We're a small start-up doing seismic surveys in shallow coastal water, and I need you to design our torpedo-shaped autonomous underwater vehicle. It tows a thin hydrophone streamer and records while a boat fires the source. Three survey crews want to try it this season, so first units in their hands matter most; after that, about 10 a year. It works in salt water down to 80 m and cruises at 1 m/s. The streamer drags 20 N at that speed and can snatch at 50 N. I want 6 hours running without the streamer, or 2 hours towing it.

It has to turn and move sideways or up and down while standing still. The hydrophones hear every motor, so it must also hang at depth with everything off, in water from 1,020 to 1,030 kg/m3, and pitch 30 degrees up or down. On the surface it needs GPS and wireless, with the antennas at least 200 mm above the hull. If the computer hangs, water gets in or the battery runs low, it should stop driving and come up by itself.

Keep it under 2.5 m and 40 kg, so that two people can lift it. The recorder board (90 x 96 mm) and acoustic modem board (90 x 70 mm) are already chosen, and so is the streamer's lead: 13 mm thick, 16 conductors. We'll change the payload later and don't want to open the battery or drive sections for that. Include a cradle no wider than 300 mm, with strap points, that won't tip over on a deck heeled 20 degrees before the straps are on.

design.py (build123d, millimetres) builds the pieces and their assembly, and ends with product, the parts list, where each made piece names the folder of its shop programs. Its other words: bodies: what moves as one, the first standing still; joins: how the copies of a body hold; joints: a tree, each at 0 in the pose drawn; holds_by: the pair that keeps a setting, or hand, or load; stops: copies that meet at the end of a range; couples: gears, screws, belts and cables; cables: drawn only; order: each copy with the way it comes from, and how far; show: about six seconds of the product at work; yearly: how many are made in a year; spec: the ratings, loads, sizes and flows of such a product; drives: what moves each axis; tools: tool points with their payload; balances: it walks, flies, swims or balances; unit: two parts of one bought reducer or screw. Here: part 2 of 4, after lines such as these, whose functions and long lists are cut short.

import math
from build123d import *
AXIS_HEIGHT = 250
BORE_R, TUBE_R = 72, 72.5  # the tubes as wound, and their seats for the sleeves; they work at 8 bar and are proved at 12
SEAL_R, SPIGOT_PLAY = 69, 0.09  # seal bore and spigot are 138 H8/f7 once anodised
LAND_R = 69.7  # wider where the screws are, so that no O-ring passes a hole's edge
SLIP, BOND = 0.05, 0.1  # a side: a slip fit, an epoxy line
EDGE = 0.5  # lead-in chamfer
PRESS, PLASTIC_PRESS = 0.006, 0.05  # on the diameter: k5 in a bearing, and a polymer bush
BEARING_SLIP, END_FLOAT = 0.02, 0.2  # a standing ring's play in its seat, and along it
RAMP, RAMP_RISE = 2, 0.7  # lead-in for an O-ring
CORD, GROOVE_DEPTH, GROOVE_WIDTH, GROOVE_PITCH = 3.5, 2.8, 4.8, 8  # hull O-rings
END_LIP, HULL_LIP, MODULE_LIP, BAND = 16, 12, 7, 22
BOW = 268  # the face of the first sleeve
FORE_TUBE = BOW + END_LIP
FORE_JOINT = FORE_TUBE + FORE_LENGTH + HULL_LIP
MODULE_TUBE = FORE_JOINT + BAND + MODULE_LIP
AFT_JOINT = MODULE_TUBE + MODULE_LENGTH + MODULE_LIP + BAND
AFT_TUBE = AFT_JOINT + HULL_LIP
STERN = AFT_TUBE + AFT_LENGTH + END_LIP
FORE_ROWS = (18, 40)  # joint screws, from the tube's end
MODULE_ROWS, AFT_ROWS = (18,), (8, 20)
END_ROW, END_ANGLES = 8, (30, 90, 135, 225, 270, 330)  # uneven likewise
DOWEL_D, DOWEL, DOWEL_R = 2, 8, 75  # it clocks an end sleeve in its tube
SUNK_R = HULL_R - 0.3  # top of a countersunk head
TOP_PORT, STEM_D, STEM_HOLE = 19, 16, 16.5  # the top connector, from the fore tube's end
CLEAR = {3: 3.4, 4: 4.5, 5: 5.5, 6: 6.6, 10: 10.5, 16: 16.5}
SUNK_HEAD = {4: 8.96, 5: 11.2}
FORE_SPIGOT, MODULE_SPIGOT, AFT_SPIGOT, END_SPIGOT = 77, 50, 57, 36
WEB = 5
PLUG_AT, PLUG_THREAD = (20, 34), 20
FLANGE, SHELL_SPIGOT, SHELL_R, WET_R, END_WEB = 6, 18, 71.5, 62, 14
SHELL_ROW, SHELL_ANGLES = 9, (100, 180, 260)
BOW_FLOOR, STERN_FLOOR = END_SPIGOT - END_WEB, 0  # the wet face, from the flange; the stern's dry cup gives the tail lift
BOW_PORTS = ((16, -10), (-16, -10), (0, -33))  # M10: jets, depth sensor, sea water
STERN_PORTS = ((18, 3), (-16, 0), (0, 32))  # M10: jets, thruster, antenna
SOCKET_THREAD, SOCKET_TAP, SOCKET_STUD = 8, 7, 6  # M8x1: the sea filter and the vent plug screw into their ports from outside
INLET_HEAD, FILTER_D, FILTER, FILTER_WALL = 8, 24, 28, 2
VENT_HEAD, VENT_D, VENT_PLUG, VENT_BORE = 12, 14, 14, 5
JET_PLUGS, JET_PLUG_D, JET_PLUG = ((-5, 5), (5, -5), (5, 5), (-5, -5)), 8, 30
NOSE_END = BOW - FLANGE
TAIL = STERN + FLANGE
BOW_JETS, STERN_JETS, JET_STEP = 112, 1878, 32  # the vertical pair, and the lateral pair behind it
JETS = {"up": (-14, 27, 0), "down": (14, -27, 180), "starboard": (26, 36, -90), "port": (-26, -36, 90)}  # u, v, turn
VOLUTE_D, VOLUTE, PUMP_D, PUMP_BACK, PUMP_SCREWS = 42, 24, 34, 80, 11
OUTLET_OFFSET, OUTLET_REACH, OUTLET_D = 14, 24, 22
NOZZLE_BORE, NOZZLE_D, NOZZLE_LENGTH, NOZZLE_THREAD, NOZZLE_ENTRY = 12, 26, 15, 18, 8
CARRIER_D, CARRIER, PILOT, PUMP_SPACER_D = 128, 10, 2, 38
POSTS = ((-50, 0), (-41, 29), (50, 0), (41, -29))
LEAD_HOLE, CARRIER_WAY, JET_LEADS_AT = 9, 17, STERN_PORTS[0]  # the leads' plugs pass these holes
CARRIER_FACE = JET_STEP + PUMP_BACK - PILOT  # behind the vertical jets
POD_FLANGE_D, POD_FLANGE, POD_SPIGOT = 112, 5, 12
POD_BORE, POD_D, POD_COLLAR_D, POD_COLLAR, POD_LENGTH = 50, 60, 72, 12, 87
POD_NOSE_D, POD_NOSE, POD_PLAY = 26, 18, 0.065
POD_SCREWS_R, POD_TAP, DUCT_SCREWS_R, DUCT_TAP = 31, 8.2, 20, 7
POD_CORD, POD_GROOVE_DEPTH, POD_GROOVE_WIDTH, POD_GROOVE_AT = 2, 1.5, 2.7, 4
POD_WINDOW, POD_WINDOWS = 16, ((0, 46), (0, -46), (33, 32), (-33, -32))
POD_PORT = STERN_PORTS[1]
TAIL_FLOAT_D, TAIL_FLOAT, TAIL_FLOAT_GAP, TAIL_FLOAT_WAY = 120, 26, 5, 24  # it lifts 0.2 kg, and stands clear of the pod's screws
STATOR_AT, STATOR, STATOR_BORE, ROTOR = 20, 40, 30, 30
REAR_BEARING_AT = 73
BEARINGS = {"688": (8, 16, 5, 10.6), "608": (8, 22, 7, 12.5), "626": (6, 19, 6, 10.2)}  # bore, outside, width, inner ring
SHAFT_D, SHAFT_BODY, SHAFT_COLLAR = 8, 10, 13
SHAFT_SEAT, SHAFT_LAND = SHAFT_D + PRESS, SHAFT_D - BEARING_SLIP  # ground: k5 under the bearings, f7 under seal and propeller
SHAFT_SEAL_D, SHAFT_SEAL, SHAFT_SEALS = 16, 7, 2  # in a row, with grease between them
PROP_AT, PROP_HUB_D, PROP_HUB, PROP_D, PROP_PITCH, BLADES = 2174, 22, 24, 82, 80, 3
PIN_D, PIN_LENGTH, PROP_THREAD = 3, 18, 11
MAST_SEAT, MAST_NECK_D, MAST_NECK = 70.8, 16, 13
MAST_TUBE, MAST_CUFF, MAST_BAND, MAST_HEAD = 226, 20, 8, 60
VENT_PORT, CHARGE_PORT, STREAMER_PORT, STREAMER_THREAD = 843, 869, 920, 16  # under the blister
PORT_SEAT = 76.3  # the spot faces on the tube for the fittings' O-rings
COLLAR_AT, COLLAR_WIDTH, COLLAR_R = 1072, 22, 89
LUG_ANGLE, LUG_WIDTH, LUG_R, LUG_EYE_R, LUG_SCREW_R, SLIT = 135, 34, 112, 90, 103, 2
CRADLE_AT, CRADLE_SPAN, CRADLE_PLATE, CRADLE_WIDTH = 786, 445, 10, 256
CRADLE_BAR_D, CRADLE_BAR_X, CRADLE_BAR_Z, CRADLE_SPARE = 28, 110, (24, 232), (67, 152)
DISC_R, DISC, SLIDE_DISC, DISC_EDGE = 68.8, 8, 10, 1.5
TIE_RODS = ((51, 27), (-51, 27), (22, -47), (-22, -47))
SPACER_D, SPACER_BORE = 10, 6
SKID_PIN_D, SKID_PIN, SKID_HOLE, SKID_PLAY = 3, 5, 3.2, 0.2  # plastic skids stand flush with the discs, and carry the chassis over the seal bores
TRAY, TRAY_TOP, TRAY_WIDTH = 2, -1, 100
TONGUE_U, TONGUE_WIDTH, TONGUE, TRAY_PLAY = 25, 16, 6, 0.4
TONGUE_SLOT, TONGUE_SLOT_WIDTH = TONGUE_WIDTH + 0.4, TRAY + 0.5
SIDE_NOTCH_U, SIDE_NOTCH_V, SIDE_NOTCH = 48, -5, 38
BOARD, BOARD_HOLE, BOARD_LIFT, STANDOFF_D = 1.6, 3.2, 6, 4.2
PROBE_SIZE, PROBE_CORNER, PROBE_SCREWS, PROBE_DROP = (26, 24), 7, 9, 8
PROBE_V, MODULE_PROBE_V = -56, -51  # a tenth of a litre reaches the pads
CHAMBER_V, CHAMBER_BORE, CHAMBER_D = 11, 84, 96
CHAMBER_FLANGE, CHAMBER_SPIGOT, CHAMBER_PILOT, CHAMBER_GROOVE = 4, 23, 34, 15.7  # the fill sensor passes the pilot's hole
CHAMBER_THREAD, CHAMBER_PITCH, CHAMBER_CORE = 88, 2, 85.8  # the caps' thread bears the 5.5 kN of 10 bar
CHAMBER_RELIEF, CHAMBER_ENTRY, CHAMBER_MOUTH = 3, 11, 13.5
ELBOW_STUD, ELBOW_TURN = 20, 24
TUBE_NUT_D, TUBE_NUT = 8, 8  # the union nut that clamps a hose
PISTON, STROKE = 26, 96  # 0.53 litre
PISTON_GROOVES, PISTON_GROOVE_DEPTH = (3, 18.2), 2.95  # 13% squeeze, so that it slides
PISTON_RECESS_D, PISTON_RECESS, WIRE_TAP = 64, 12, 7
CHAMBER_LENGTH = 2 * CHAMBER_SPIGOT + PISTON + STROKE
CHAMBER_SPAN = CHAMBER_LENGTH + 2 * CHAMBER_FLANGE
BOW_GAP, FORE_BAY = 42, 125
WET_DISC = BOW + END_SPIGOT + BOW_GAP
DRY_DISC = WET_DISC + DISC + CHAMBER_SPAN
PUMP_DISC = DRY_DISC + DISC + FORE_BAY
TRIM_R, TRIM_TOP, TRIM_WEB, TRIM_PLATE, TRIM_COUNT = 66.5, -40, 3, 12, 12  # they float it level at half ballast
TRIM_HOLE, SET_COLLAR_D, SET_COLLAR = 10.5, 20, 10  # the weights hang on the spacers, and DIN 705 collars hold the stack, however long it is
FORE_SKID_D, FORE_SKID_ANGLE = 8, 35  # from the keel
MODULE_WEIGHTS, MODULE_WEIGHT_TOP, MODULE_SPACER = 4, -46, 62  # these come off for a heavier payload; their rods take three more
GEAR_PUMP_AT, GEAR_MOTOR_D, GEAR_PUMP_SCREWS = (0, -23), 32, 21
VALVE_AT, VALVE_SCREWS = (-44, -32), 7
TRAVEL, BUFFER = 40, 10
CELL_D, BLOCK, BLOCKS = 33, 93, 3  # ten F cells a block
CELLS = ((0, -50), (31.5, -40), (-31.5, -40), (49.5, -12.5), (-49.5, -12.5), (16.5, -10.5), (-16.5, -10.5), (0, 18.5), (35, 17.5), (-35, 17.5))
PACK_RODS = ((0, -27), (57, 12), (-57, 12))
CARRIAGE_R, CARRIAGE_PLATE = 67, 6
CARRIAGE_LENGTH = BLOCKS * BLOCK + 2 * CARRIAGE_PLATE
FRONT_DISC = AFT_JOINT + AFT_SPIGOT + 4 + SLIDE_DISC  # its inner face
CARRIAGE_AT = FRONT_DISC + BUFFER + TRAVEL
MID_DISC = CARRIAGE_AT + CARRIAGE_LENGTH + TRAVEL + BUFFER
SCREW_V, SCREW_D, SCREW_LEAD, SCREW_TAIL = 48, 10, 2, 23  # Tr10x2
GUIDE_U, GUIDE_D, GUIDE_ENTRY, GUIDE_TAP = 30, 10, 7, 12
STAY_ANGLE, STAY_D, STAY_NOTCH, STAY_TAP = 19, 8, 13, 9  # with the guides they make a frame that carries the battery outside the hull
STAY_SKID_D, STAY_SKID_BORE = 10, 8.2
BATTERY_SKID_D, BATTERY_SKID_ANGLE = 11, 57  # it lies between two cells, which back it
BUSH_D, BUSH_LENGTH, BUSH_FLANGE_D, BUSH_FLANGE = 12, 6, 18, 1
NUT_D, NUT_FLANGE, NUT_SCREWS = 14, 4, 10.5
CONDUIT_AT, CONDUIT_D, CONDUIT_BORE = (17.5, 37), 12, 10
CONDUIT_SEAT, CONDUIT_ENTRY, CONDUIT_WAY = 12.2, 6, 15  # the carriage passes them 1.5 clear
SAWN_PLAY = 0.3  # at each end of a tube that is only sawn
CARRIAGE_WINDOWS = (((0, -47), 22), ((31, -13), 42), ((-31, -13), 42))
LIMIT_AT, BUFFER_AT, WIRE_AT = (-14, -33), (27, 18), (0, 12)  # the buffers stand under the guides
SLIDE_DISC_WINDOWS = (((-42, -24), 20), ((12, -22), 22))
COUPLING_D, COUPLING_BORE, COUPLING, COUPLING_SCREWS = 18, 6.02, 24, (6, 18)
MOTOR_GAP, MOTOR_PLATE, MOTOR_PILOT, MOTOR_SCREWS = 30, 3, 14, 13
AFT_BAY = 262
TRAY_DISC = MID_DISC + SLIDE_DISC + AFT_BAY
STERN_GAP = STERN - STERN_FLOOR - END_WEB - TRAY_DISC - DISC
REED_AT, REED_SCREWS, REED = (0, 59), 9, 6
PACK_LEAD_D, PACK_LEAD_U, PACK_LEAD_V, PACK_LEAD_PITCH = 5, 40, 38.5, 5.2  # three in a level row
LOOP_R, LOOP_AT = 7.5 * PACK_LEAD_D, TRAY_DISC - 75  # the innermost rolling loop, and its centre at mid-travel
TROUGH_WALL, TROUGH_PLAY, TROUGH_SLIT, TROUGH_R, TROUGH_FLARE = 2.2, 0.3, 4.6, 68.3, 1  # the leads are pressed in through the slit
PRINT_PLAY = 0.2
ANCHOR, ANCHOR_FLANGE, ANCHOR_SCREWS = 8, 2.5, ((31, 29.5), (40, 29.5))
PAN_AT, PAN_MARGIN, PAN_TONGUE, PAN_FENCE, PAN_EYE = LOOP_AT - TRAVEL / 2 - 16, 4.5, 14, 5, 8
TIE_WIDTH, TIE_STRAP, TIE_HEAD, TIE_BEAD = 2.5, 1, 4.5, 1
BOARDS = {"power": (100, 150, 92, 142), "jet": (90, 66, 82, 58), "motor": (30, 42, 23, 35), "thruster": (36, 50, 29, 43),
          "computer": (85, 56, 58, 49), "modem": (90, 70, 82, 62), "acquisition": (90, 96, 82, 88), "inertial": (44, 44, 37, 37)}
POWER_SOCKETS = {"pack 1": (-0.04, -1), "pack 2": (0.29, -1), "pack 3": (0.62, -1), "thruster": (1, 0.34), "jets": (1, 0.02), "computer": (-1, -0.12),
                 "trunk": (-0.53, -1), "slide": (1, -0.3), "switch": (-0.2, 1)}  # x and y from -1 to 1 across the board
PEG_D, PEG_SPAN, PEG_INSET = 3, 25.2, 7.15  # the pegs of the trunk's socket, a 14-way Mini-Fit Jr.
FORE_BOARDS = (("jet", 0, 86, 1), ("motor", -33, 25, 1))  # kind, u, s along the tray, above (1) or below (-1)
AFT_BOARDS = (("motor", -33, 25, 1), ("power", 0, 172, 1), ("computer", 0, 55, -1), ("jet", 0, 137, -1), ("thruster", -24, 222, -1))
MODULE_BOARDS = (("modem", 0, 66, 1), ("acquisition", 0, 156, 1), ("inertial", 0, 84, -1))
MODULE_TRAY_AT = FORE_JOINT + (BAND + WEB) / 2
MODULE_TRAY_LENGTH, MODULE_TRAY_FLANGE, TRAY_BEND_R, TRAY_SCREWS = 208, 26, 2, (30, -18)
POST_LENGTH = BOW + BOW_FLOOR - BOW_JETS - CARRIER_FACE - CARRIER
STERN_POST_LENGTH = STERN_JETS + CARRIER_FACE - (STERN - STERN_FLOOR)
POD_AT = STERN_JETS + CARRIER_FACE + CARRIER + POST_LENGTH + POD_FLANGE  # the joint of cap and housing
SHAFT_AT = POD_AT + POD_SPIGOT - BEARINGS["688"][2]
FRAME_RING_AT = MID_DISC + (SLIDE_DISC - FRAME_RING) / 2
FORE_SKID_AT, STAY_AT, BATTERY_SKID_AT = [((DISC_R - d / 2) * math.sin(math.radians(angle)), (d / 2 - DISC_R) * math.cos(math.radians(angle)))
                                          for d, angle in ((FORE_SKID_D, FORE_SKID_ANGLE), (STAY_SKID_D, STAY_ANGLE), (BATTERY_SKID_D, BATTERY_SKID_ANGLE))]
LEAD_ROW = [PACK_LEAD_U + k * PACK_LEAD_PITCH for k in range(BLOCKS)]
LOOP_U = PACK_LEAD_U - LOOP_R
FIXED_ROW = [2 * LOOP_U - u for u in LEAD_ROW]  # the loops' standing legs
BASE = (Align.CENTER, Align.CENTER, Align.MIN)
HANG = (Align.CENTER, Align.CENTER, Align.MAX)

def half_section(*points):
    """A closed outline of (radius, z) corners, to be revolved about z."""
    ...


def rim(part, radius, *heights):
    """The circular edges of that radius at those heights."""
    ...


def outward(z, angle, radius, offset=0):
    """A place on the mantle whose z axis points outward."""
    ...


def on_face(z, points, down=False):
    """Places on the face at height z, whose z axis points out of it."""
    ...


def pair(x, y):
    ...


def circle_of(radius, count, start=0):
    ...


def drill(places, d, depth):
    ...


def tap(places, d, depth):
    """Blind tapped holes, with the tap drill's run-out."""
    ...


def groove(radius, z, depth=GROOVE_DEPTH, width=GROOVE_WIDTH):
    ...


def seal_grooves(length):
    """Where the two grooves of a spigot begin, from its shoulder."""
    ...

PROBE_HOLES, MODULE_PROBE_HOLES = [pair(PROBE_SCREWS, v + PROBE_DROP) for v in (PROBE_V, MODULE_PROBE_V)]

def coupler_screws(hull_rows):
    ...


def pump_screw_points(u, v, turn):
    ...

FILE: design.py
def make_pump_carrier():
    """The pumps stand on its face z = 0; the plate lies behind it."""
    with BuildPart() as carrier:
        Cylinder(CARRIER_D / 2, CARRIER, align=BASE)
        axes = [(u, v) for u, v, _ in JETS.values()]
        drill(on_face(0, axes, down=True), PUMP_D + 0.2, PILOT)
        drill(on_face(CARRIER, axes), LEAD_HOLE, CARRIER)
        drill(on_face(CARRIER, [p for jet in JETS.values() for p in pump_screw_points(*jet)]), CLEAR[4], CARRIER)
        drill(on_face(CARRIER, POSTS), CLEAR[5], CARRIER)
        drill(on_face(CARRIER, [JET_LEADS_AT, POD_PORT]), CARRIER_WAY, CARRIER)
    return carrier.part


def make_pump_spacer():
    r, pilot, end = PUMP_SPACER_D / 2, PUMP_D / 2, JET_STEP + PILOT
    with BuildPart() as spacer:
        revolve(half_section((LEAD_HOLE / 2, PILOT), (pilot + 0.1, PILOT), (pilot + 0.1, 0), (r, 0), (r, JET_STEP - 0.2), (pilot, JET_STEP - 0.2),
                             (pilot, end - EDGE), (pilot - EDGE, end), (LEAD_HOLE / 2, end)), Axis.Z)
        drill(on_face(end, pair(PUMP_SCREWS, 0)), CLEAR[4], end)
    return spacer.part


def make_jet_pump():
    """Origin in the volute; it draws at -z and blows along +y."""
    outlet = [outward(0, 0, OUTLET_REACH, OUTLET_OFFSET)]
    with BuildPart() as pump:
        Cylinder(VOLUTE_D / 2, VOLUTE)
        Cylinder(PUMP_D / 2, PUMP_BACK, align=BASE)
        Cylinder(10, VOLUTE / 2 + 8, align=HANG)
        with Locations(*outlet):
            Cylinder(OUTLET_D / 2, OUTLET_REACH, align=HANG)
        chamfer(rim(pump, PUMP_D / 2, PUMP_BACK), EDGE)
        Cylinder(VOLUTE_D / 2 - 2.5, 14, mode=Mode.SUBTRACT)
        drill([Pos(0, 0, 0)], 14, VOLUTE)
        drill([Pos(0, 0, 60)], 5.1, 60)
        drill(outlet, NOZZLE_BORE, OUTLET_REACH - 2)
        drill(outlet, NOZZLE_THREAD, NOZZLE_ENTRY + 1)
        drill(on_face(PUMP_BACK, pair(PUMP_SCREWS, 0)), 4, 12)
    return pump.part


def make_jet_impeller():
    with BuildPart() as impeller:
        revolve(half_section((0, -4), (3.5, -2), (3.5, 4), (14, 4), (14, 6.8), (2.5, 6.8), (2.5, 59.8), (0, 59.8)), Axis.Z)
        with BuildSketch(Plane.XY.offset(-5)):
            with PolarLocations(9.5, 6):
                Rectangle(9, 1.2, rotation=35)
        extrude(amount=9.5)
    return impeller.part


def make_pod_cap():
    r, seat, width = POD_BORE / 2 - POD_PLAY, BEARINGS["688"][1] + BEARING_SLIP, BEARINGS["688"][2] + END_FLOAT
    with BuildPart() as cap:
        revolve(half_section((0, -POD_FLANGE), (POD_FLANGE_D / 2, -POD_FLANGE), (POD_FLANGE_D / 2, 0), (r, 0), (r, POD_SPIGOT - EDGE), (r - EDGE, POD_SPIGOT),
                             (seat / 2 + 0.3, POD_SPIGOT), (seat / 2, POD_SPIGOT - 0.3), (seat / 2, POD_SPIGOT - width), (6.5, POD_SPIGOT - width),
                             (6.5, POD_SPIGOT - width - 2), (0, POD_SPIGOT - width - 2)), Axis.Z)
        groove(r, POD_GROOVE_AT, POD_GROOVE_DEPTH, POD_GROOVE_WIDTH)
        drill(on_face(0, POSTS), CLEAR[5], POD_FLANGE)
        drill(on_face(0, circle_of(POD_SCREWS_R, 4, 45)), CLEAR[4], POD_FLANGE)
        drill(on_face(0, POD_WINDOWS), POD_WINDOW, POD_FLANGE)
        drill(on_face(POD_SPIGOT, [POD_PORT]), 10, POD_SPIGOT + POD_FLANGE)
    return cap.part


def make_tail_float():
    """It is bonded on the pod's posts with epoxy; cooling water and the thruster's plug pass its holes."""
    with BuildPart() as disc:
        Cylinder(TAIL_FLOAT_D / 2, TAIL_FLOAT, align=BASE)
        for points, d in ((POSTS, SPACER_D + 2 * BOND), (POD_WINDOWS, POD_WINDOW), ([POD_PORT], TAIL_FLOAT_WAY)):
            drill(on_face(TAIL_FLOAT, points), d, TAIL_FLOAT)
    return disc.part


SEALS_AT = POD_LENGTH + POD_NOSE - SHAFT_SEALS * SHAFT_SEAL


def make_pod_housing():
    bore, seat, seat_end, end = POD_BORE / 2, BEARINGS["608"][1] + BEARING_SLIP, REAR_BEARING_AT + BEARINGS["608"][2], POD_LENGTH + POD_NOSE
    with BuildPart() as pod:
        revolve(half_section((bore + RAMP_RISE, 0), (POD_COLLAR_D / 2, 0), (POD_COLLAR_D / 2, POD_COLLAR), (POD_D / 2, POD_COLLAR), (POD_D / 2, POD_LENGTH - EDGE),
                             (POD_D / 2 - EDGE, POD_LENGTH), (POD_NOSE_D / 2, POD_LENGTH), (POD_NOSE_D / 2, end - EDGE), (POD_NOSE_D / 2 - EDGE, end),
                             (SHAFT_SEAL_D / 2 + EDGE, end), (SHAFT_SEAL_D / 2, end - EDGE), (SHAFT_SEAL_D / 2, SEALS_AT), (6, SEALS_AT),
                             (6, seat_end + 2), (9, seat_end + 2), (9, seat_end), (seat / 2, seat_end), (seat / 2, REAR_BEARING_AT + EDGE),
                             (seat / 2 + EDGE, REAR_BEARING_AT),
                             (bore - 3, REAR_BEARING_AT), (bore - 3, STATOR_AT + STATOR), (bore, STATOR_AT + STATOR), (bore, RAMP)), Axis.Z)
        tap(on_face(0, circle_of(POD_SCREWS_R, 4, 45), down=True), 4, POD_TAP)
        tap(on_face(POD_LENGTH, circle_of(DUCT_SCREWS_R, 4, 45)), 3, DUCT_TAP)
    return pod.part


ROTOR_AT = POD_AT + STATOR_AT + (STATOR - ROTOR) / 2
PIN_AT = PROP_AT + PIN_D / 2
REAR_SEAT = [POD_AT + REAR_BEARING_AT + z - SHAFT_AT for z in (0, BEARINGS["608"][2])]
SHAFT_HUB = PROP_AT + PROP_HUB - 1 - SHAFT_AT


def make_propeller_shaft():
    r, land, body, front = SHAFT_SEAT / 2, SHAFT_LAND / 2, SHAFT_BODY / 2, BEARINGS["688"][2]
    collar, (rear, seat_end), hub = ROTOR_AT + ROTOR - SHAFT_AT, REAR_SEAT, SHAFT_HUB
    end = hub + PROP_THREAD + 1
    with BuildPart() as shaft:
        revolve(half_section((0, 0), (r - EDGE, 0), (r, EDGE), (r, front), (body - 0.3, front), (body, front + 0.3), (body, collar), (SHAFT_COLLAR / 2, collar),
                             (SHAFT_COLLAR / 2, collar + 3), (body, collar + 3), (body, rear), (r, rear), (r, seat_end), (land, seat_end), (land, hub - 1.5),
                             (land - EDGE, hub), (2.3, hub), (2.3, hub + 2), (3, hub + 2), (3, end - 0.7), (2.3, end), (0, end)), Axis.Z)
        drill([outward(PIN_AT - SHAFT_AT, 0, r)], PIN_D, SHAFT_SEAT)
    return shaft.part


def make_propeller():
    """Three right-handed blades of even pitch: at 2,500 rpm it takes 0.3 N m, and gives 40 N at rest and 32 N at 1 m/s."""
    with BuildPart() as blade:
        for radius, chord, thick in ((8, 20, 4), (17, 25, 3.4), (26, 30, 2.8), (35, 33, 2.3), (44, 32, 2)):
            pitch_angle = math.degrees(math.atan(PROP_PITCH / (2 * math.pi * radius)))
            with BuildSketch(Plane(outward(PROP_HUB / 2 + 1, 0, radius) * Rot(0, 0, pitch_angle))):
                with BuildLine():
                    back = ThreePointArc((chord / 2, 0), (0, thick - 1), (-chord / 2, 0))
                    Polyline(back @ 1, (-chord / 2, -1), (chord / 2, -1), back @ 0)
                make_face()
        loft()
        Cylinder(PROP_D / 2, 4 * PROP_HUB, mode=Mode.INTERSECT)
    with BuildPart() as propeller:
        Cylinder(PROP_HUB_D / 2, PROP_HUB, align=BASE)
        with PolarLocations(0, BLADES):
            add(blade.part)
        drill([Pos(0, 0, PROP_HUB)], SHAFT_D + 0.2, PROP_HUB)
        Box(PIN_D + 0.3, PIN_LENGTH + 1, PIN_D, align=BASE, mode=Mode.SUBTRACT)
    return propeller.part


# ======== Chassis

def sleeve(outside, bore, length, edge=0.3):
    with BuildPart() as ring:
        Cylinder(outside / 2, length, align=BASE)
        Hole(bore / 2)
        if edge:
            chamfer(ring.edges().filter_by(GeomType.CIRCLE), edge)
    return ring.part


def spacer(length):
    return sleeve(SPACER_D, SPACER_BORE, length, 0)


def make_post():
    return spacer(POST_LENGTH)


def make_stern_post():
    return spacer(STERN_POST_LENGTH)


def make_bow_spacer():
    return spacer(BOW_GAP)


def make_chamber_spacer():
    return spacer(CHAMBER_SPAN)


def make_fore_bay_spacer():
    return spacer(FORE_BAY)


def make_aft_bay_spacer():
    return spacer(AFT_BAY)


def make_stern_spacer():
    return spacer(STERN_GAP)


def keel_weight(top, hole):
    with BuildPart() as weight:
        with BuildSketch() as segment:
            Circle(TRIM_R)
            with Locations((0, top)):
                Rectangle(2 * TRIM_R, 2 * TRIM_R, align=(Align.CENTER, Align.MIN), mode=Mode.SUBTRACT)
            fillet(segment.vertices(), 2)
            with Locations(*TIE_RODS[2:]):
                Circle(hole / 2 + TRIM_WEB)
        extrude(amount=TRIM_PLATE)
        drill(on_face(TRIM_PLATE, TIE_RODS[2:]), hole, TRIM_PLATE)
    return weight.part


def make_trim_weight():
    """Its notches back the fore skids, which stand 2.3 proud of it."""
    with BuildPart() as weight:
        add(keel_weight(TRIM_TOP, TRIM_HOLE))
        extrude(rim_notches(FORE_SKID_AT, FORE_SKID_D + 2 * SKID_PLAY), amount=TRIM_PLATE, mode=Mode.SUBTRACT)
    return weight.part


def make_module_weight():
    return keel_weight(MODULE_WEIGHT_TOP, SPACER_BORE)


SET_COLLAR_SCREW = outward(SET_COLLAR / 2, 0, SET_COLLAR_D / 2)


def make_set_collar():
    with BuildPart() as collar:
        add(sleeve(SET_COLLAR_D, SPACER_D + SLIP, SET_COLLAR))
        drill([SET_COLLAR_SCREW], 5, SET_COLLAR_D / 2)
    return collar.part


def skid(d, span, lead_in):
    """A rod that stands between two plates on a pin at each end."""
    r, pin, end = d / 2, SKID_PIN_D / 2, span - SKID_PLAY
    with BuildPart() as rod:
        revolve(half_section((0, -SKID_PIN), (pin - EDGE, -SKID_PIN), (pin, EDGE - SKID_PIN), (pin, 0), (r - lead_in, 0), (r, 2 * lead_in), (r, end - 2 * lead_in),
                             (r - lead_in, end), (pin, end), (pin, end + SKID_PIN - EDGE), (pin - EDGE, end + SKID_PIN), (0, end + SKID_PIN)), Axis.Z)
    return rod.part


def make_fore_skid():
    return skid(FORE_SKID_D, CHAMBER_SPAN, DISC_EDGE)


def make_module_spacer():
    return spacer(MODULE_SPACER)


def disc_blank(thickness, side_notches=False, windows=()):
    """A chassis disc, chamfered to ride up the ramps, with holes for the tie rods and a leak probe, and slots for a tray's tongues. Windows are (v, width, height)."""
    with BuildPart() as disc:
        Cylinder(DISC_R, thickness, align=BASE)
        chamfer(disc.edges().filter_by(GeomType.CIRCLE), DISC_EDGE)
        with BuildSketch():
            if side_notches:
                with Locations(*pair(SIDE_NOTCH_U + 20, SIDE_NOTCH_V)):
                    RectangleRounded(40, SIDE_NOTCH, 6)
            for v, width, height in windows:
                with Locations((0, v)):
                    RectangleRounded(width, height, 6)
            with Locations(*pair(TONGUE_U, TRAY_TOP - TRAY / 2)):
                SlotCenterToCenter(TONGUE_SLOT, TONGUE_SLOT_WIDTH)
        extrude(amount=thickness, mode=Mode.SUBTRACT)
        drill(on_face(thickness, TIE_RODS), CLEAR[5], thickness)
        drill(on_face(thickness, PROBE_HOLES), 3, thickness)
    return disc.part


def make_chamber_disc():
    with BuildPart() as disc:
        add(disc_blank(DISC, side_notches=True))
        drill(on_face(DISC, [(0, CHAMBER_V)]), CHAMBER_PILOT + 0.2, DISC)
        drill(on_face(DISC, pair(*FORE_SKID_AT)), SKID_HOLE, DISC)
    return disc.part


GEAR_PUMP_HOLES = [(GEAR_PUMP_AT[0] + x, GEAR_PUMP_AT[1]) for x in (GEAR_PUMP_SCREWS, -GEAR_PUMP_SCREWS)]
VALVE_HOLES = [(VALVE_AT[0] + x, VALVE_AT[1]) for x in (VALVE_SCREWS, -VALVE_SCREWS)]


def make_pump_disc():
    with BuildPart() as disc:
        add(disc_blank(DISC, windows=[(26, 80, 44)]))
        drill(on_face(DISC, [GEAR_PUMP_AT]), GEAR_MOTOR_D + 0.4, DISC)
        drill(on_face(DISC, GEAR_PUMP_HOLES + VALVE_HOLES), CLEAR[3], DISC)
    return disc.part


def make_tray_disc():
    with BuildPart() as disc:
        add(disc_blank(DISC, windows=[(25, 76, 42), (-24, 88, 30)]))
        drill(on_face(DISC, pair(REED_SCREWS, REED_AT[1])), 3, DISC)
    return disc.part


def rim_notches(at, width):
    u, v = at
    with BuildSketch() as notches:
        for side in (1, -1):
            SlotCenterPoint((side * u * 1.2, v * 1.2), (side * u, v), width)
    return notches.sketch


TROUGH_V, TROUGH_BORE = PACK_LEAD_V + TROUGH_PLAY, PACK_LEAD_D + 2 * TROUGH_PLAY
TROUGH_HEIGHT = TROUGH_BORE + 2 * TROUGH_WALL


def lead_notch():
    """It is open to the rim, so that the packs' leads are laid in from the side, with their plugs on."""
    with BuildSketch() as notch:
        SlotCenterPoint((DISC_R, TROUGH_V), (PACK_LEAD_U, TROUGH_V), TROUGH_HEIGHT + 2 * PRINT_PLAY)
        with Locations((LEAD_ROW[-1] - TROUGH_BORE / 2, TROUGH_V)):
            Rectangle(DISC_R, DISC_R, align=Align.MIN)
    return notch.sketch


def make_slide_disc():
    """z = 0 faces the carriage."""
    _, seat, width, _ = BEARINGS["626"]
    with BuildPart() as disc:
        add(disc_blank(SLIDE_DISC))
        extrude(lead_notch(), amount=SLIDE_DISC, mode=Mode.SUBTRACT)
        for points, through, recess, depth in (([(0, SCREW_V)], 15, seat + BEARING_SLIP, width + END_FLOAT),
                                               (pair(GUIDE_U, SCREW_V), CLEAR[5], GUIDE_D + SLIP, GUIDE_ENTRY),
                                               (pair(*CONDUIT_AT), CLEAR[CONDUIT_BORE], CONDUIT_SEAT, CONDUIT_ENTRY)):
            drill(on_face(0, points, down=True), through, SLIDE_DISC)
            drill(on_face(0, points, down=True), recess, depth)
        for points, d in (([WIRE_AT], 10), ([LIMIT_AT], 8), (pair(*BUFFER_AT), 4), (pair(*STAY_AT), CLEAR[4]),
                          *(([at], d) for at, d in SLIDE_DISC_WINDOWS)):
            drill(on_face(SLIDE_DISC, points), d, SLIDE_DISC)
    return disc.part


def board_holes(kind):
    _, _, across, along = BOARDS[kind]
    return [(x * across / 2, y * along / 2) for x in (1, -1) for y in (1, -1)]


def standoff_points(boards):
    """On a tray, x points to port and y aft."""
    return [(x - u, y + s) for kind, u, s, _ in boards for x, y in board_holes(kind)]


def flat_tray(length, boards):
    with BuildPart() as tray:
        with BuildSketch():
            with Locations((0, length / 2)):
                Rectangle(TRAY_WIDTH, length - TRAY_PLAY)
            with Locations(*pair(TONGUE_U, length / 2)):
                RectangleRounded(TONGUE_WIDTH, length + 2 * TONGUE, 1)
        extrude(amount=TRAY)
        drill(on_face(TRAY, standoff_points(boards)), STANDOFF_D, TRAY)
    return tray.part


def make_fore_tray():
    return flat_tray(FORE_BAY, FORE_BOARDS)


def make_aft_tray():
    return flat_tray(AFT_BAY, AFT_BOARDS)


def make_module_tray():
    """Its flange, bent down, is screwed to the fore coupler's web."""
    drop = TRAY - MODULE_TRAY_FLANGE
    with BuildPart() as tray:
        with BuildSketch(Plane.YZ) as side:
            Polygon((0, drop), (TRAY, drop), (TRAY, 0), (MODULE_TRAY_LENGTH, 0), (MODULE_TRAY_LENGTH, TRAY), (0, TRAY), align=None)
            fillet(side.vertices().sort_by_distance((TRAY, 0))[0], TRAY_BEND_R)
            fillet(side.vertices().sort_by_distance((0, TRAY))[0], TRAY_BEND_R + TRAY)
        extrude(amount=TRAY_WIDTH / 2, both=True)
        drill(on_face(TRAY, standoff_points(MODULE_BOARDS)), STANDOFF_D, TRAY)
        drill([Pos(x, 0, v - TRAY_TOP + TRAY) * Rot(90, 0, 0) for x, v in pair(*TRAY_SCREWS)], CLEAR[4], TRAY)
    return tray.part

# ======== Ballast system

def make_ballast_cylinder():
    major, core, depth = CHAMBER_THREAD / 2, CHAMBER_CORE / 2, CHAMBER_ENTRY + 1
    end = [(CHAMBER_D / 2, 0), (major, 0), (major, depth), (core, depth), (core, CHAMBER_MOUTH), (CHAMBER_BORE / 2, CHAMBER_MOUTH + RAMP)]
    with BuildPart() as cylinder:
        revolve(half_section(*end, *[(r, CHAMBER_LENGTH - z) for r, z in reversed(end)]), Axis.Z)
    return cylinder.part


def make_chamber_cap():
    """It screws into the cylinder until z = 0 bears on its end; its pilot sits in the chassis disc."""
    r, pilot, back = CHAMBER_BORE / 2 - SLIP, CHAMBER_PILOT / 2, -CHAMBER_FLANGE - DISC
    major, root = CHAMBER_THREAD / 2, CHAMBER_THREAD / 2 - 1.5
    with BuildPart() as cap:
        revolve(half_section((0, back), (pilot - EDGE, back), (pilot, back + EDGE), (pilot, -CHAMBER_FLANGE), (CHAMBER_D / 2, -CHAMBER_FLANGE), (CHAMBER_D / 2, 0),
                             (root, 0), (root, CHAMBER_RELIEF), (major, CHAMBER_RELIEF), (major, CHAMBER_ENTRY - 1.5), (root, CHAMBER_ENTRY), (r, CHAMBER_ENTRY),
                             (r, CHAMBER_SPIGOT - EDGE), (r - EDGE, CHAMBER_SPIGOT), (0, CHAMBER_SPIGOT)), Axis.Z)
        groove(r, CHAMBER_GROOVE)
        Hole(5)
    return cap.part


def make_ballast_piston():
    """Sea water lies at -z, the hull's air at +z."""
    r = CHAMBER_BORE / 2 - 2 * SLIP
    with BuildPart() as piston:
        Cylinder(r, PISTON, align=BASE)
        chamfer(piston.edges().filter_by(GeomType.CIRCLE), EDGE)
        for z in PISTON_GROOVES:
            groove(r, z, PISTON_GROOVE_DEPTH)
        drill(on_face(PISTON, [(0, 0)]), PISTON_RECESS_D, PISTON_RECESS)
        tap(on_face(PISTON - PISTON_RECESS, [(0, 0)]), 3, WIRE_TAP)
    return piston.part


def make_gear_pump():
    """The head lies at -z of its mounting face, the motor at +z. The head carries a relief valve for each way."""
    with BuildPart() as pump:
        with BuildSketch():
            RectangleRounded(50, 32, 8)
        extrude(amount=-24)
        Cylinder(GEAR_MOTOR_D / 2, 70, align=BASE)
        with Locations(*[(x, 0, -24) for x in (8, -8)]):
            Cylinder(TUBE_NUT_D / 2, TUBE_NUT, align=HANG)
        with Locations(*[(x, -8, -24) for x in (17, -17)]):
            Cylinder(4, 6, align=HANG)
        drill(on_face(0, pair(GEAR_PUMP_SCREWS, 0)), 3, 10)
        drill([Pos(0, 0, 70)], 4.1, 90)
        drill([Pos(0, 0, 50)], 20.4, 40)
        drill([Pos(0, 0, -8)], 14.2, 10)
    return pump.part


def make_gear_pump_rotor():
    with BuildPart() as rotor:
        revolve(half_section((0, -19.9), (2, -19.9), (2, -17.9), (7, -17.9), (7, -8.1), (2, -8.1), (2, 10.2), (10, 10.2), (10, 49.8), (2, 49.8), (2, 70), (0, 70)),
                Axis.Z)
    return rotor.part


VALVE_PORTS = ((-5, 5), (0, -6))


def make_valve():
    with BuildPart() as valve:
        Cylinder(12, 45, align=HANG)
        with Locations(*[(x, y, -45) for x, y in VALVE_PORTS]):
            Cylinder(TUBE_NUT_D / 2, TUBE_NUT, align=HANG)
        drill(on_face(0, pair(VALVE_SCREWS, 0)), 3, 10)
    return valve.part


def make_elbow():
    with BuildPart() as elbow:
        Box(14, 14, 14, align=BASE)
        Cylinder(5, ELBOW_STUD, align=HANG)
        with Locations(Pos(0, 0, 7) * Rot(0, 90, 0)):
            Cylinder(TUBE_NUT_D / 2, 7 + TUBE_NUT, align=BASE)
        drill([Pos(0, 0, 9)], 4, ELBOW_STUD + 9)
        drill([Pos(15, 0, 7) * Rot(0, 90, 0)], 3, 15)
    return elbow.part


def make_draw_wire():
    with BuildPart() as sensor:
        Box(30, 22, 34, align=BASE)
        fillet(sensor.edges().filter_by(Axis.Z), 5)
        Cylinder(5, 10, align=HANG)
        Hole(2)
    return sensor.part


# ======== Battery slide

def make_battery_block():
    with BuildPart() as block:
        with BuildSketch():
            with Locations(*CELLS):
                Circle(CELL_D / 2)
            Polygon((0, -57), (37, -44), (56, -13), (62, 12), (58, 18), (35, 26), (-35, 26), (-58, 18), (-62, 12), (-56, -13), (-37, -44), align=None)
            with Locations(*PACK_RODS):
                Circle(CLEAR[5] / 2, mode=Mode.SUBTRACT)
        extrude(amount=BLOCK)
    return block.part


def make_carriage_plate():
    with BuildPart() as plate:
        Cylinder(CARRIAGE_R, CARRIAGE_PLATE, align=BASE)
        extrude(lead_notch(), amount=CARRIAGE_PLATE, mode=Mode.SUBTRACT)
        extrude(rim_notches(STAY_AT, STAY_NOTCH), amount=CARRIAGE_PLATE, mode=Mode.SUBTRACT)
        for points, d in ((pair(GUIDE_U, SCREW_V), BUSH_D), ([(0, SCREW_V)], NUT_D + 0.2), (pair(NUT_SCREWS, SCREW_V), 3), (PACK_RODS, CLEAR[5]),
                          (pair(*CONDUIT_AT), CONDUIT_WAY), (pair(*BATTERY_SKID_AT), SKID_HOLE), ([WIRE_AT, *ANCHOR_SCREWS], 3),
                          *(([at], d) for at, d in CARRIAGE_WINDOWS)):
            drill(on_face(CARRIAGE_PLATE, points), d, CARRIAGE_PLATE)
    return plate.part


def make_battery_skid():
    return skid(BATTERY_SKID_D, BLOCKS * BLOCK, DISC_R - CARRIAGE_R)


def make_guide_bush():
    r, bore, flange = (BUSH_D + PLASTIC_PRESS) / 2, GUIDE_D / 2 + SLIP, BUSH_FLANGE_D / 2
    with BuildPart() as bush:
        revolve(half_section((bore + 0.3, BUSH_FLANGE), (flange, BUSH_FLANGE), (flange, 0), (r, 0), (r, EDGE - BUSH_LENGTH), (r - EDGE, -BUSH_LENGTH),
                             (bore + 0.3, -BUSH_LENGTH), (bore, 0.3 - BUSH_LENGTH), (bore, BUSH_FLANGE - 0.3)), Axis.Z)
    return bush.part


def make_conduit():
    """It stands in both slide discs, and keeps the fixed harness off the carriage."""
    return sleeve(CONDUIT_D, CONDUIT_BORE, MID_DISC - FRONT_DISC + 2 * (CONDUIT_ENTRY - SAWN_PLAY), 0)


ROW_WIDTH, ROW_FLOOR = LEAD_ROW[-1] - LEAD_ROW[0] + PACK_LEAD_D, PACK_LEAD_V - PACK_LEAD_D / 2


def trough(length):
    """It lines the notch and holds the three leads in their row; its mouth at z = 0 is flared."""
    middle = (LEAD_ROW[1], TROUGH_V)
    with BuildSketch() as way:
        with Locations(middle):
            SlotOverall(ROW_WIDTH + 2 * TROUGH_PLAY, TROUGH_BORE)
    with BuildPart() as part:
        with BuildSketch():
            with Locations(middle):
                SlotOverall(ROW_WIDTH + 2 * (TROUGH_PLAY + TROUGH_WALL), TROUGH_HEIGHT)
        extrude(amount=length)
        extrude(way.sketch, amount=length, mode=Mode.SUBTRACT)
        chamfer(part.faces().sort_by(Axis.Z)[0].inner_wires()[0].edges(), TROUGH_FLARE)
        with Locations((LEAD_ROW[-1], TROUGH_V)):
            Box(TROUGH_SLIT, TROUGH_HEIGHT, length, align=(Align.CENTER, Align.MIN, Align.MIN), mode=Mode.SUBTRACT)
        with Locations((LEAD_ROW[-1], TROUGH_V + TROUGH_BORE / 2)):
            Box(TROUGH_HEIGHT, TROUGH_HEIGHT, length, align=Align.MIN, mode=Mode.SUBTRACT)
    return part.part


def tie_tongue(length):
    """The leads are tied down on it; the bead under its tip, at +z, keeps the tie on."""
    with BuildPart() as tongue:
        with BuildSketch():
            with Locations((0, ROW_FLOOR)):
                RectangleRounded(ROW_WIDTH, TROUGH_WALL, TIE_STRAP, align=(Align.CENTER, Align.MAX))
        extrude(amount=length)
        with Locations((0, ROW_FLOOR - TROUGH_WALL, length)):
            Box(ROW_WIDTH - 2 * TIE_STRAP, TIE_BEAD, TIE_BEAD, align=(Align.CENTER, Align.MAX, Align.MAX))
    return tongue.part


def make_lead_anchor():
    """z = 0 lies on the rear carriage plate."""
    (inner, v), (outer, _) = ANCHOR_SCREWS
    lining, tongue = Pos(0, 0, -CARRIAGE_PLATE) * trough(CARRIAGE_PLATE), Pos(LEAD_ROW[1], 0) * tie_tongue(ANCHOR)
    with BuildPart() as anchor:
        with BuildSketch():
            with Locations(((inner + outer) / 2, ROW_FLOOR)):
                RectangleRounded(outer - inner + 8, ROW_FLOOR - v + 3.5, 2, align=(Align.CENTER, Align.MAX))
        extrude(amount=ANCHOR_FLANGE)
        add([lining, tongue])
        drill(on_face(ANCHOR_FLANGE, ANCHOR_SCREWS), CLEAR[3], ANCHOR_FLANGE)
        Cylinder(TROUGH_R, 4 * ANCHOR, mode=Mode.INTERSECT)
    return anchor.part


def make_lead_guide():
    """z = 0 is the rear slide disc's inner face. The leads slide in the trough, roll on the pan between its fences, and are tied to its tongue.
    Its eyes hang on the upper spacers, and the fuses are reached through its bay."""
    pan, end, forward = PAN_AT - MID_DISC, TRAY_DISC - MID_DISC - PRINT_PLAY, LOOP_AT - TRAVEL / 2 - MID_DISC
    reach, eye, (rod_u, rod_v) = LEAD_ROW[-1] - LOOP_U + TROUGH_BORE / 2, SPACER_D / 2 + PRINT_PLAY, TIE_RODS[0]
    way, tongue = trough(pan), Pos(FIXED_ROW[1], 0, pan) * Rot(0, 180, 0) * tie_tongue(PAN_TONGUE)
    with BuildPart() as guide:
        with Locations((0, ROW_FLOOR, pan)):
            Box(2 * TROUGH_R, TROUGH_WALL, end - pan, align=(Align.CENTER, Align.MAX, Align.MIN))
        with Locations(*[(LOOP_U + side * (reach + TROUGH_WALL / 2), ROW_FLOOR, pan) for side in (1, -1)]):
            Box(TROUGH_WALL, PAN_FENCE, end - pan, align=(Align.CENTER, Align.MIN, Align.MIN))
        with BuildSketch(Plane.XZ):
            SlotCenterPoint((LOOP_U, pan), (LOOP_U, forward), 2 * (LOOP_R - PAN_MARGIN))
        extrude(amount=-DISC_R, mode=Mode.SUBTRACT)
        add([way, tongue])
        for u, z in ((rod_u, SLIDE_DISC + PRINT_PLAY), (-rod_u, pan), (rod_u, end - PAN_EYE), (-rod_u, end - PAN_EYE)):
            with BuildSketch(Plane.XY.offset(z)):
                with Locations((u, rod_v)):
                    Circle(eye + TROUGH_WALL)
                    Rectangle(SPACER_D, ROW_FLOOR - rod_v, align=(Align.CENTER, Align.MIN))
                    Circle(eye, mode=Mode.SUBTRACT)
            extrude(amount=PAN_EYE)
        Cylinder(TROUGH_R, end, align=BASE, mode=Mode.INTERSECT)
    return guide.part


def make_cable_tie():
    """Drawn tight round the three leads and a tongue, about the row's middle."""
    with BuildSketch() as bundle:
        with Locations((0, ROW_FLOOR - TROUGH_WALL)):
            Rectangle(ROW_WIDTH, TROUGH_WALL + PACK_LEAD_D, align=(Align.CENTER, Align.MIN))
        fillet(bundle.vertices().group_by(Axis.Y)[0], TIE_STRAP)
        fillet(bundle.vertices().group_by(Axis.Y)[-1], PACK_LEAD_D / 2)
    with BuildPart() as tie:
        with BuildSketch():
            offset(bundle.sketch, TIE_STRAP)
            add(bundle.sketch, mode=Mode.SUBTRACT)
        extrude(amount=TIE_WIDTH / 2, both=True)
        with Locations((0, ROW_FLOOR + PACK_LEAD_D)):
            Box(TIE_HEAD, TIE_HEAD, TIE_HEAD, align=(Align.CENTER, Align.MIN, Align.CENTER))
    return tie.part


GUIDE_LENGTH = MID_DISC - FRONT_DISC + 2 * GUIDE_ENTRY


def tapped_rod(d, length, thread, depth):
    with BuildPart() as rod:
        Cylinder(d / 2, length, align=BASE)
        chamfer(rod.edges().filter_by(GeomType.CIRCLE), EDGE)
        tap(on_face(length, [(0, 0)]) + on_face(0, [(0, 0)], down=True), thread, depth)
    return rod.part


def make_guide_rod():
    return tapped_rod(GUIDE_D, GUIDE_LENGTH, 5, GUIDE_TAP)


def make_stay_rod():
    return tapped_rod(STAY_D, MID_DISC - FRONT_DISC, 4, STAY_TAP)


def make_stay_skid():
    """A tube over the stay rod, from disc to disc."""
    return sleeve(STAY_SKID_D, STAY_SKID_BORE, MID_DISC - FRONT_DISC - 2 * SAWN_PLAY, 0)


def make_lead_screw():
    span, (journal, _, width, _) = MID_DISC - FRONT_DISC, BEARINGS["626"]
    with BuildPart() as screw:
        Cylinder(SCREW_D / 2, span, align=BASE)
        with Locations((0, 0, -width)):
            Cylinder((journal + PRESS) / 2, span + 2 * width, align=BASE)
        Cylinder(journal / 2, span + SCREW_TAIL, align=BASE)
        with Locations((0, journal / 2, span + SCREW_TAIL)):
            Box(journal, 1, 10, align=HANG, mode=Mode.SUBTRACT)
    return screw.part


def make_lead_nut():
    with BuildPart() as nut:
        with BuildSketch():
            SlotOverall(2 * NUT_SCREWS + 8, 18)
        extrude(amount=NUT_FLANGE)
        Cylinder(NUT_D / 2, 16, align=HANG)
        Hole(SCREW_D / 2 + 0.05)
        drill(on_face(NUT_FLANGE, pair(NUT_SCREWS, 0)), CLEAR[3], NUT_FLANGE)
    return nut.part


def make_coupling():
    with BuildPart() as coupling:
        add(sleeve(COUPLING_D, COUPLING_BORE, COUPLING))
        drill([outward(z, 0, COUPLING_D / 2) for z in COUPLING_SCREWS], 4, COUPLING_D / 2)
    return coupling.part


def make_motor_spacer():
    return spacer(MOTOR_GAP)


def make_motor_plate():
    with BuildPart() as plate:
        with BuildSketch():
            SlotCenterToCenter(2 * GUIDE_U, 14)
            Circle(18)
        extrude(amount=MOTOR_PLATE)
        for points, d in (([(0, 0)], MOTOR_PILOT + 0.3), (pair(MOTOR_SCREWS, 0), CLEAR[3]), (pair(GUIDE_U, 0), CLEAR[5])):
            drill(on_face(MOTOR_PLATE, points), d, MOTOR_PLATE)
    return plate.part


def make_gearmotor():
    with BuildPart() as motor:
        Cylinder(16, 30, align=BASE)
        Cylinder(15, 72, align=BASE)
        Cylinder(MOTOR_PILOT / 2, 2, align=HANG)
        drill([Pos(0, 0, 12)], 6.1, 14)
        drill(on_face(0, pair(MOTOR_SCREWS, 0), down=True), 3, 7)
    return motor.part


def make_gearmotor_shaft():
    with BuildPart() as shaft:
        with Locations((0, 0, 11.9)):
            Cylinder(3, 29.9, align=HANG)
        with Locations((0, 3, -18)):
            Box(6, 1, 13, align=BASE, mode=Mode.SUBTRACT)
    return shaft.part


# ======== Boards and fittings

def bare_board(size, holes):
    with BuildPart() as board:
        with BuildSketch():
            RectangleRounded(*size, 2)
            with Locations(*holes):
                Circle(BOARD_HOLE / 2, mode=Mode.SUBTRACT)
        extrude(amount=BOARD)
    return board.part


def make_power_board():
    width, length, *_ = BOARDS["power"]
    with BuildPart() as board:
        add(bare_board((width, length), board_holes("power")))
        drill(on_face(BOARD, [(POWER_SOCKETS["trunk"][0] * width / 2 + x, y) for x, y in pair(PEG_SPAN / 2, PEG_INSET - length / 2)]), PEG_D, BOARD)
    return board.part


def make_jet_driver():
    return bare_board(BOARDS["jet"][:2], board_holes("jet"))


def make_leak_probe():
    """Its lower corners are cut off, so that the pads reach down into the bilge."""
    with BuildPart() as probe:
        with BuildSketch() as outline:
            Rectangle(*PROBE_SIZE)
            chamfer(outline.vertices().group_by(Axis.Y)[0], PROBE_CORNER)
            fillet(outline.vertices().group_by(Axis.Y)[-1], 2)
            with Locations(*pair(PROBE_SCREWS, PROBE_DROP)):
                Circle(BOARD_HOLE / 2, mode=Mode.SUBTRACT)
        extrude(amount=BOARD)
    return probe.part


SOCKET = 9  # height of the sockets on a bought board


def bought_board(kind, *parts):
    """A bought board with a socket row along each edge, and its larger parts as (x, y, width, length, height)."""
    width, length, across, along = BOARDS[kind]
    rows = [(0, way * (length / 2 - 3.5), across - 9, 7, SOCKET) for way in (1, -1)] + [(way * (width / 2 - 3.5), 0, 7, along - 12, SOCKET) for way in (1, -1)]
    with BuildPart() as board:
        add(bare_board((width, length), board_holes(kind)))
        for x, y, *size in (*rows, *parts):
            with Locations((x, y, BOARD)):
                Box(*size, align=BASE)
    return board.part


def make_computer():
    with BuildPart() as computer:
        add(bought_board("computer", (-8, 0, 24, 24, 12), (20, 0, 16, 22, 4)))
        with Locations((-8, 0, BOARD + 4)), GridLocations(4, 0, 5, 1):  # heat sink
            Box(2, 24, 8, align=BASE, mode=Mode.SUBTRACT)
    return computer.part


def port_fitting(head_d, head, bore=0, stud=END_WEB):
    """An M10 bulkhead fitting with its own O-ring under the hexagon."""
    with BuildPart() as fitting:
        with BuildSketch():
            RegularPolygon(8, 6, major_radius=False)
        extrude(amount=6)
        Cylinder(head_d / 2, head, align=BASE)
        Cylinder(5, stud, align=HANG)
        if bore:
            Cylinder(TUBE_NUT_D / 2, END_WEB + TUBE_NUT, align=HANG)
            Hole(bore / 2)
    return fitting.part


FITTING, DECK_STUD = 18, 19  # height of a penetrator's head; length of the studs that pass the module's tube


def make_jet_penetrator():
    """Four wet-mate sockets, each with a pump's plug in it."""
    with BuildPart() as penetrator:
        add(port_fitting(12, 6))
        with Locations((0, 0, 6)):
            Cylinder(12.5, 8, align=BASE)
            with Locations(*JET_PLUGS):
                Cylinder(JET_PLUG_D / 2, JET_PLUG - 6, align=BASE)
    return penetrator.part


def make_sea_inlet():
    with BuildPart() as inlet:
        add(port_fitting(15, INLET_HEAD, 3))
        drill([Pos(0, 0, INLET_HEAD)], SOCKET_THREAD, SOCKET_TAP)
    return inlet.part


def make_sea_filter():
    """A porous cup. All water for valve and pump passes its 60 micron wall, at 4 mm/s, and each pump-out flushes it backward."""
    with BuildPart() as cup:
        add(plug_cylinder(FILTER_D, FILTER, SOCKET_THREAD, SOCKET_STUD))
        fillet(rim(cup, FILTER_D / 2, FILTER), FILTER_WALL)
        drill([Pos(0, 0, FILTER - FILTER_WALL)], FILTER_D - 2 * FILTER_WALL, FILTER - 2 * FILTER_WALL)
        drill([Pos(0, 0, FILTER_WALL)], 4, FILTER_WALL + SOCKET_STUD)
    return cup.part


def make_vent_port():
    """It stays in the hull, on its nut; a spanner holds its hexagon while the plug is turned."""
    with BuildPart() as port:
        add(port_fitting(VENT_D, VENT_HEAD, stud=DECK_STUD))
        Hole(VENT_BORE / 2)
        drill([Pos(0, 0, VENT_HEAD)], SOCKET_THREAD, SOCKET_TAP)
    return port.part


def make_vent_plug():
    with BuildPart() as plug:
        add(plug_cylinder(VENT_D, VENT_PLUG, SOCKET_THREAD, SOCKET_STUD))
        chamfer(rim(plug, VENT_D / 2, VENT_PLUG), EDGE)
        with BuildSketch(Plane.XY.offset(VENT_PLUG)):
            RegularPolygon(2.5, 6, major_radius=False)
        extrude(amount=-4, mode=Mode.SUBTRACT)
    return plug.part


def make_panel_plug():
    with BuildPart() as plug:
        with BuildSketch():
            RegularPolygon(12, 6, major_radius=False)
        extrude(amount=5)
        Cylinder(9, 16, align=BASE)
        Cylinder(PLUG_THREAD / 2, WEB, align=HANG)
        Cylinder(8, WEB + 16, align=HANG)
    return plug.part


STREAMER_PLUG_V, STREAMER_PLUG = 103, 41


def make_streamer_connector():
    """It is aimed aft, and then held by a nut inside."""
    rise = STREAMER_PLUG_V - PORT_SEAT
    with BuildPart() as connector:
        Cylinder(12, rise + 13, align=BASE)
        fillet(rim(connector, 12, rise + 13), 4)
        Cylinder(STREAMER_THREAD / 2, DECK_STUD, align=HANG)
        with Locations(Pos(0, 0, rise) * Rot(90, 0, 0)):
            Cylinder(9.5, STREAMER_PLUG, align=BASE)
    return connector.part


def make_magnetic_switch():
    with BuildPart() as switch:
        Box(2 * REED_SCREWS + 8, 10, REED, align=BASE)
        drill(on_face(REED, pair(REED_SCREWS, 0)), CLEAR[3], REED)
    return switch.part


def plug_cylinder(d, length, stud_d=0, stud=0):
    with BuildPart() as part:
        Cylinder(d / 2, length, align=BASE)
        if stud:
            Cylinder(stud_d / 2, stud, align=HANG)
    return part.part


# ======== Standard parts

def headed_screw(d, length, head, key, top):
    with BuildPart() as screw:
        revolve(half_section((0, -length), (0.4 * d, -length), (d / 2, 0.1 * d - length), *head, (0, top)), Axis.Z)
        with BuildSketch(Plane.XY.offset(top)):
            RegularPolygon(key / 2, 6, major_radius=False)
        extrude(amount=-0.4 * d, mode=Mode.SUBTRACT)
    return screw.part


def cap_screw(d, length):
    r, key = {3: (2.75, 2.5), 4: (3.5, 3), 5: (4.25, 4), 6: (5, 5)}[d]
    return headed_screw(d, length, [(d / 2, 0), (r, 0), (r, 0.9 * d), (r - 0.1 * d, d)], key, d)


def button_screw(d, length):
    r, top, key = {3: (2.85, 1.65, 2), 4: (3.8, 2.2, 2.5), 6: (5.25, 3.3, 4)}[d]
    return headed_screw(d, length, [(d / 2, 0), (r, 0), (r, 0.15 * top), (0.85 * r, 0.55 * top), (0.65 * r, 0.85 * top), (0.45 * r, top)], key, top)


def sunk_screw(d, length):
    r = SUNK_HEAD[d] / 2
    return headed_screw(d, length, [(d / 2, d / 2 - r), (r, 0)], {4: 2.5, 5: 3}[d], 0)


def set_screw(d, length):
    return headed_screw(d, length, [(d / 2, 0)], d / 2, 0)


def hex_nut(d, flats, height, collar=0):
    with BuildPart() as nut:
        with BuildSketch():
            RegularPolygon(flats / 2, 6, major_radius=False)
        extrude(amount=height)
        if collar:
            Cylinder(0.45 * flats, height + collar, align=BASE)
        Hole(d / 2)
    return nut.part


def lock_nut():
    return hex_nut(5, 8, 4.7, 1.5)


WASHER = 1


def washer():
    return sleeve(10, 5.3, WASHER, 0)


def threaded_rod(length):
    with BuildPart() as rod:
        Cylinder(2.5, length, align=HANG)
    return rod.part


def o_ring(bore, cord):
    with BuildPart() as ring:
        Torus((bore + cord) / 2, cord / 2)
    return ring.part


def inner_ring(size):
    bore, _, width, ring = BEARINGS[size]
    return sleeve(ring, bore, width, 0.2)


def outer_ring(size):
    _, outside, width, ring = BEARINGS[size]
    return sleeve(outside, ring + 0.6, width, 0.2)


# ======== Places

HULL = Location(Plane((0, 0, AXIS_HEIGHT), x_dir=(-1, 0, 0), z_dir=(0, 1, 0)))


def aft(s, u=0, v=0, turn=0):
    """A place on the vehicle whose z axis points aft."""
    return HULL * Pos(u, v, s) * Rot(0, 0, turn)


def fore(s, u=0, v=0, turn=0):
    """A place on the vehicle whose z axis points forward."""
    return HULL * Pos(u, v, s) * Rot(0, 180, 0) * Rot(0, 0, turn)


def radial(s, angle, radius, offset=0):
    return HULL * outward(s, angle, radius, offset)


def point(u, v, s):
    return [-u, s, AXIS_HEIGHT + v]


def level(s, u, v, side=1):
    """A place whose z axis points up (side 1) or down (side -1)."""
    return Pos(*point(u, v, s)) * Rot(90 - 90 * side, 0, 0)


def each(facing, s, points):
    return [facing(s, u, v) for u, v in points]


FORE_TRAY, AFT_TRAY = DRY_DISC + DISC, MID_DISC + SLIDE_DISC
BOW_WET, STERN_WET = BOW + BOW_FLOOR, STERN - STERN_FLOOR
BOW_DRY, STERN_DRY = BOW_WET + END_WEB, STERN_WET - END_WEB
CARRIERS = [jets + CARRIER_FACE for jets in (BOW_JETS, STERN_JETS)]
CYLINDER_AT = WET_DISC + DISC + CHAMBER_FLANGE
CARRIAGE_END = CARRIAGE_AT + CARRIAGE_LENGTH
MOTOR_AT = AFT_TRAY + MOTOR_GAP + MOTOR_PLATE
COUPLING_AT = AFT_TRAY + 2
MAST_TOP = MAST_SEAT + MAST_NECK + MAST_TUBE
TOP_CONNECTOR_AT = FORE_JOINT - HULL_LIP - TOP_PORT
AFT_WEB = AFT_JOINT - (BAND + WEB) / 2
CRADLE_END = CRADLE_AT + CRADLE_SPAN + 2 * CRADLE_PLATE
CRADLE_LOW, CRADLE_HIGH = [pair(CRADLE_BAR_X, z - AXIS_HEIGHT) for z in CRADLE_BAR_Z]
LOWER_RODS = TIE_RODS[2:]
RODS = {"Fore tie rod": 385, "Aft tie rod": 336, "Bow jet rod": 84, "Stern jet rod": 269, "Pack rod": 306, "Trim rod": 168}
MODULE_TRIM = AFT_WEB - MODULE_SPACER - MODULE_WEIGHTS * TRIM_PLATE

JET_NAMES = [f"{end} {way} jet" for end in ("bow", "stern") for way in JETS]
PUMPS = [aft(jets + JET_STEP * (abs(turn) == 90), u, v, turn) for jets in (BOW_JETS, STERN_JETS) for u, v, turn in JETS.values()]
VERTICAL, LATERAL = list(JETS.values())[:2], list(JETS.values())[2:]
MOUNTED = [(kind, level(tray + s, u, TRAY_TOP - TRAY / 2 + side * (TRAY / 2 + BOARD_LIFT), side))
           for tray, boards in ((FORE_TRAY, FORE_BOARDS), (MODULE_TRAY_AT, MODULE_BOARDS), (AFT_TRAY, AFT_BOARDS)) for kind, u, s, side in boards]
# A leak probe at each end of the fore and the aft hull, whichever way it pitches, and one in the module
PROBES = [fore(WET_DISC, 0, PROBE_V), aft(PUMP_DISC + DISC, 0, PROBE_V), fore(FRONT_DISC - SLIDE_DISC, 0, PROBE_V), aft(TRAY_DISC + DISC, 0, PROBE_V),
          aft(MODULE_TRAY_AT, 0, MODULE_PROBE_V)]
PROBE_SCREW_PLACES = [probe * Pos(x, y, BOARD) for probe in PROBES for x, y in pair(PROBE_SCREWS, PROBE_DROP)]
SPIGOTS = ((aft(BOW), END_SPIGOT), (fore(FORE_JOINT), FORE_SPIGOT), (aft(FORE_JOINT + BAND), MODULE_SPIGOT),
           (fore(AFT_JOINT - BAND), MODULE_SPIGOT), (aft(AFT_JOINT), AFT_SPIGOT), (fore(STERN), END_SPIGOT))
CHAMBER_CAPS = [aft(CYLINDER_AT, 0, CHAMBER_V), fore(CYLINDER_AT + CHAMBER_LENGTH, 0, CHAMBER_V)]
SLIDE_DISCS = [fore(FRONT_DISC), aft(MID_DISC)]
SCREW_BEARINGS = [disc * Pos(0, SCREW_V) for disc in SLIDE_DISCS]
COLLAR = aft(COLLAR_AT, turn=-LUG_ANGLE)
SET_COLLARS = [aft(WET_DISC + DISC + TRIM_COUNT * TRIM_PLATE, u, v, 180) for u, v in LOWER_RODS]
TIE_SEAT = TIE_BEAD + PRINT_PLAY + TIE_WIDTH / 2  # from a tongue's tip


def boards_of(kind):
    return [place for name, place in MOUNTED if name == kind]


PLACES = {
    # Hull
    "Module tube": [aft(MODULE_TUBE)],
    "Fore tube": [aft(FORE_TUBE)],
    "Aft tube": [aft(AFT_TUBE)],
    "Bow sleeve": [aft(BOW)],
    "Stern sleeve": [fore(STERN)],
    "Sleeve dowel": [end * Pos(0, -DOWEL_R, END_LIP - DOWEL / 2) for end in (aft(BOW), fore(STERN))],
    "Fore sleeve": [fore(FORE_JOINT)],
    "Aft sleeve": [aft(AFT_JOINT)],
    "Module sleeve": [aft(FORE_JOINT + BAND), fore(AFT_JOINT - BAND)],
    "Frame ring": [aft(FRAME_RING_AT)],
    "Fore coupler": [aft(FORE_JOINT)],
    "Aft coupler": [fore(AFT_JOINT)],
    "Bow bulkhead": [aft(BOW)],
    "Stern bulkhead": [fore(STERN)],
    "Hull O-ring": [place * Pos(0, 0, z + GROOVE_WIDTH / 2) for place, length in SPIGOTS for z in seal_grooves(length)],
    "Joint screw": [joint * hole * Pos(0, 0, TUBE_R - BOND - LAND_R + SPIGOT_PLAY) for joint, rows in ((aft(FORE_JOINT), FORE_ROWS), (fore(AFT_JOINT), AFT_ROWS))
                    for hole in coupler_screws(rows)],
    "End screw": [end * outward(END_ROW, a, SUNK_R) for end in (aft(BOW), fore(STERN)) for a in END_ANGLES],
    "Shell screw": [radial(s, a, SUNK_R) for s in (NOSE_END - SHELL_ROW, TAIL + SHELL_ROW) for a in SHELL_ANGLES],
    "Nose shell": [aft(0)],
    "Nose cap": [aft(0)],
    "Tail cone": [aft(TAIL)],
    "Panel plug": [aft(MODULE_TRAY_AT, *PLUG_AT), fore(AFT_WEB, *PLUG_AT)],
    "Jet penetrator": [fore(BOW_WET, *BOW_PORTS[0]), aft(STERN_WET, *STERN_PORTS[0])],
    "Thruster connector": [aft(STERN_WET, *STERN_PORTS[1])],
    "Antenna connector": [aft(STERN_WET, *STERN_PORTS[2])],
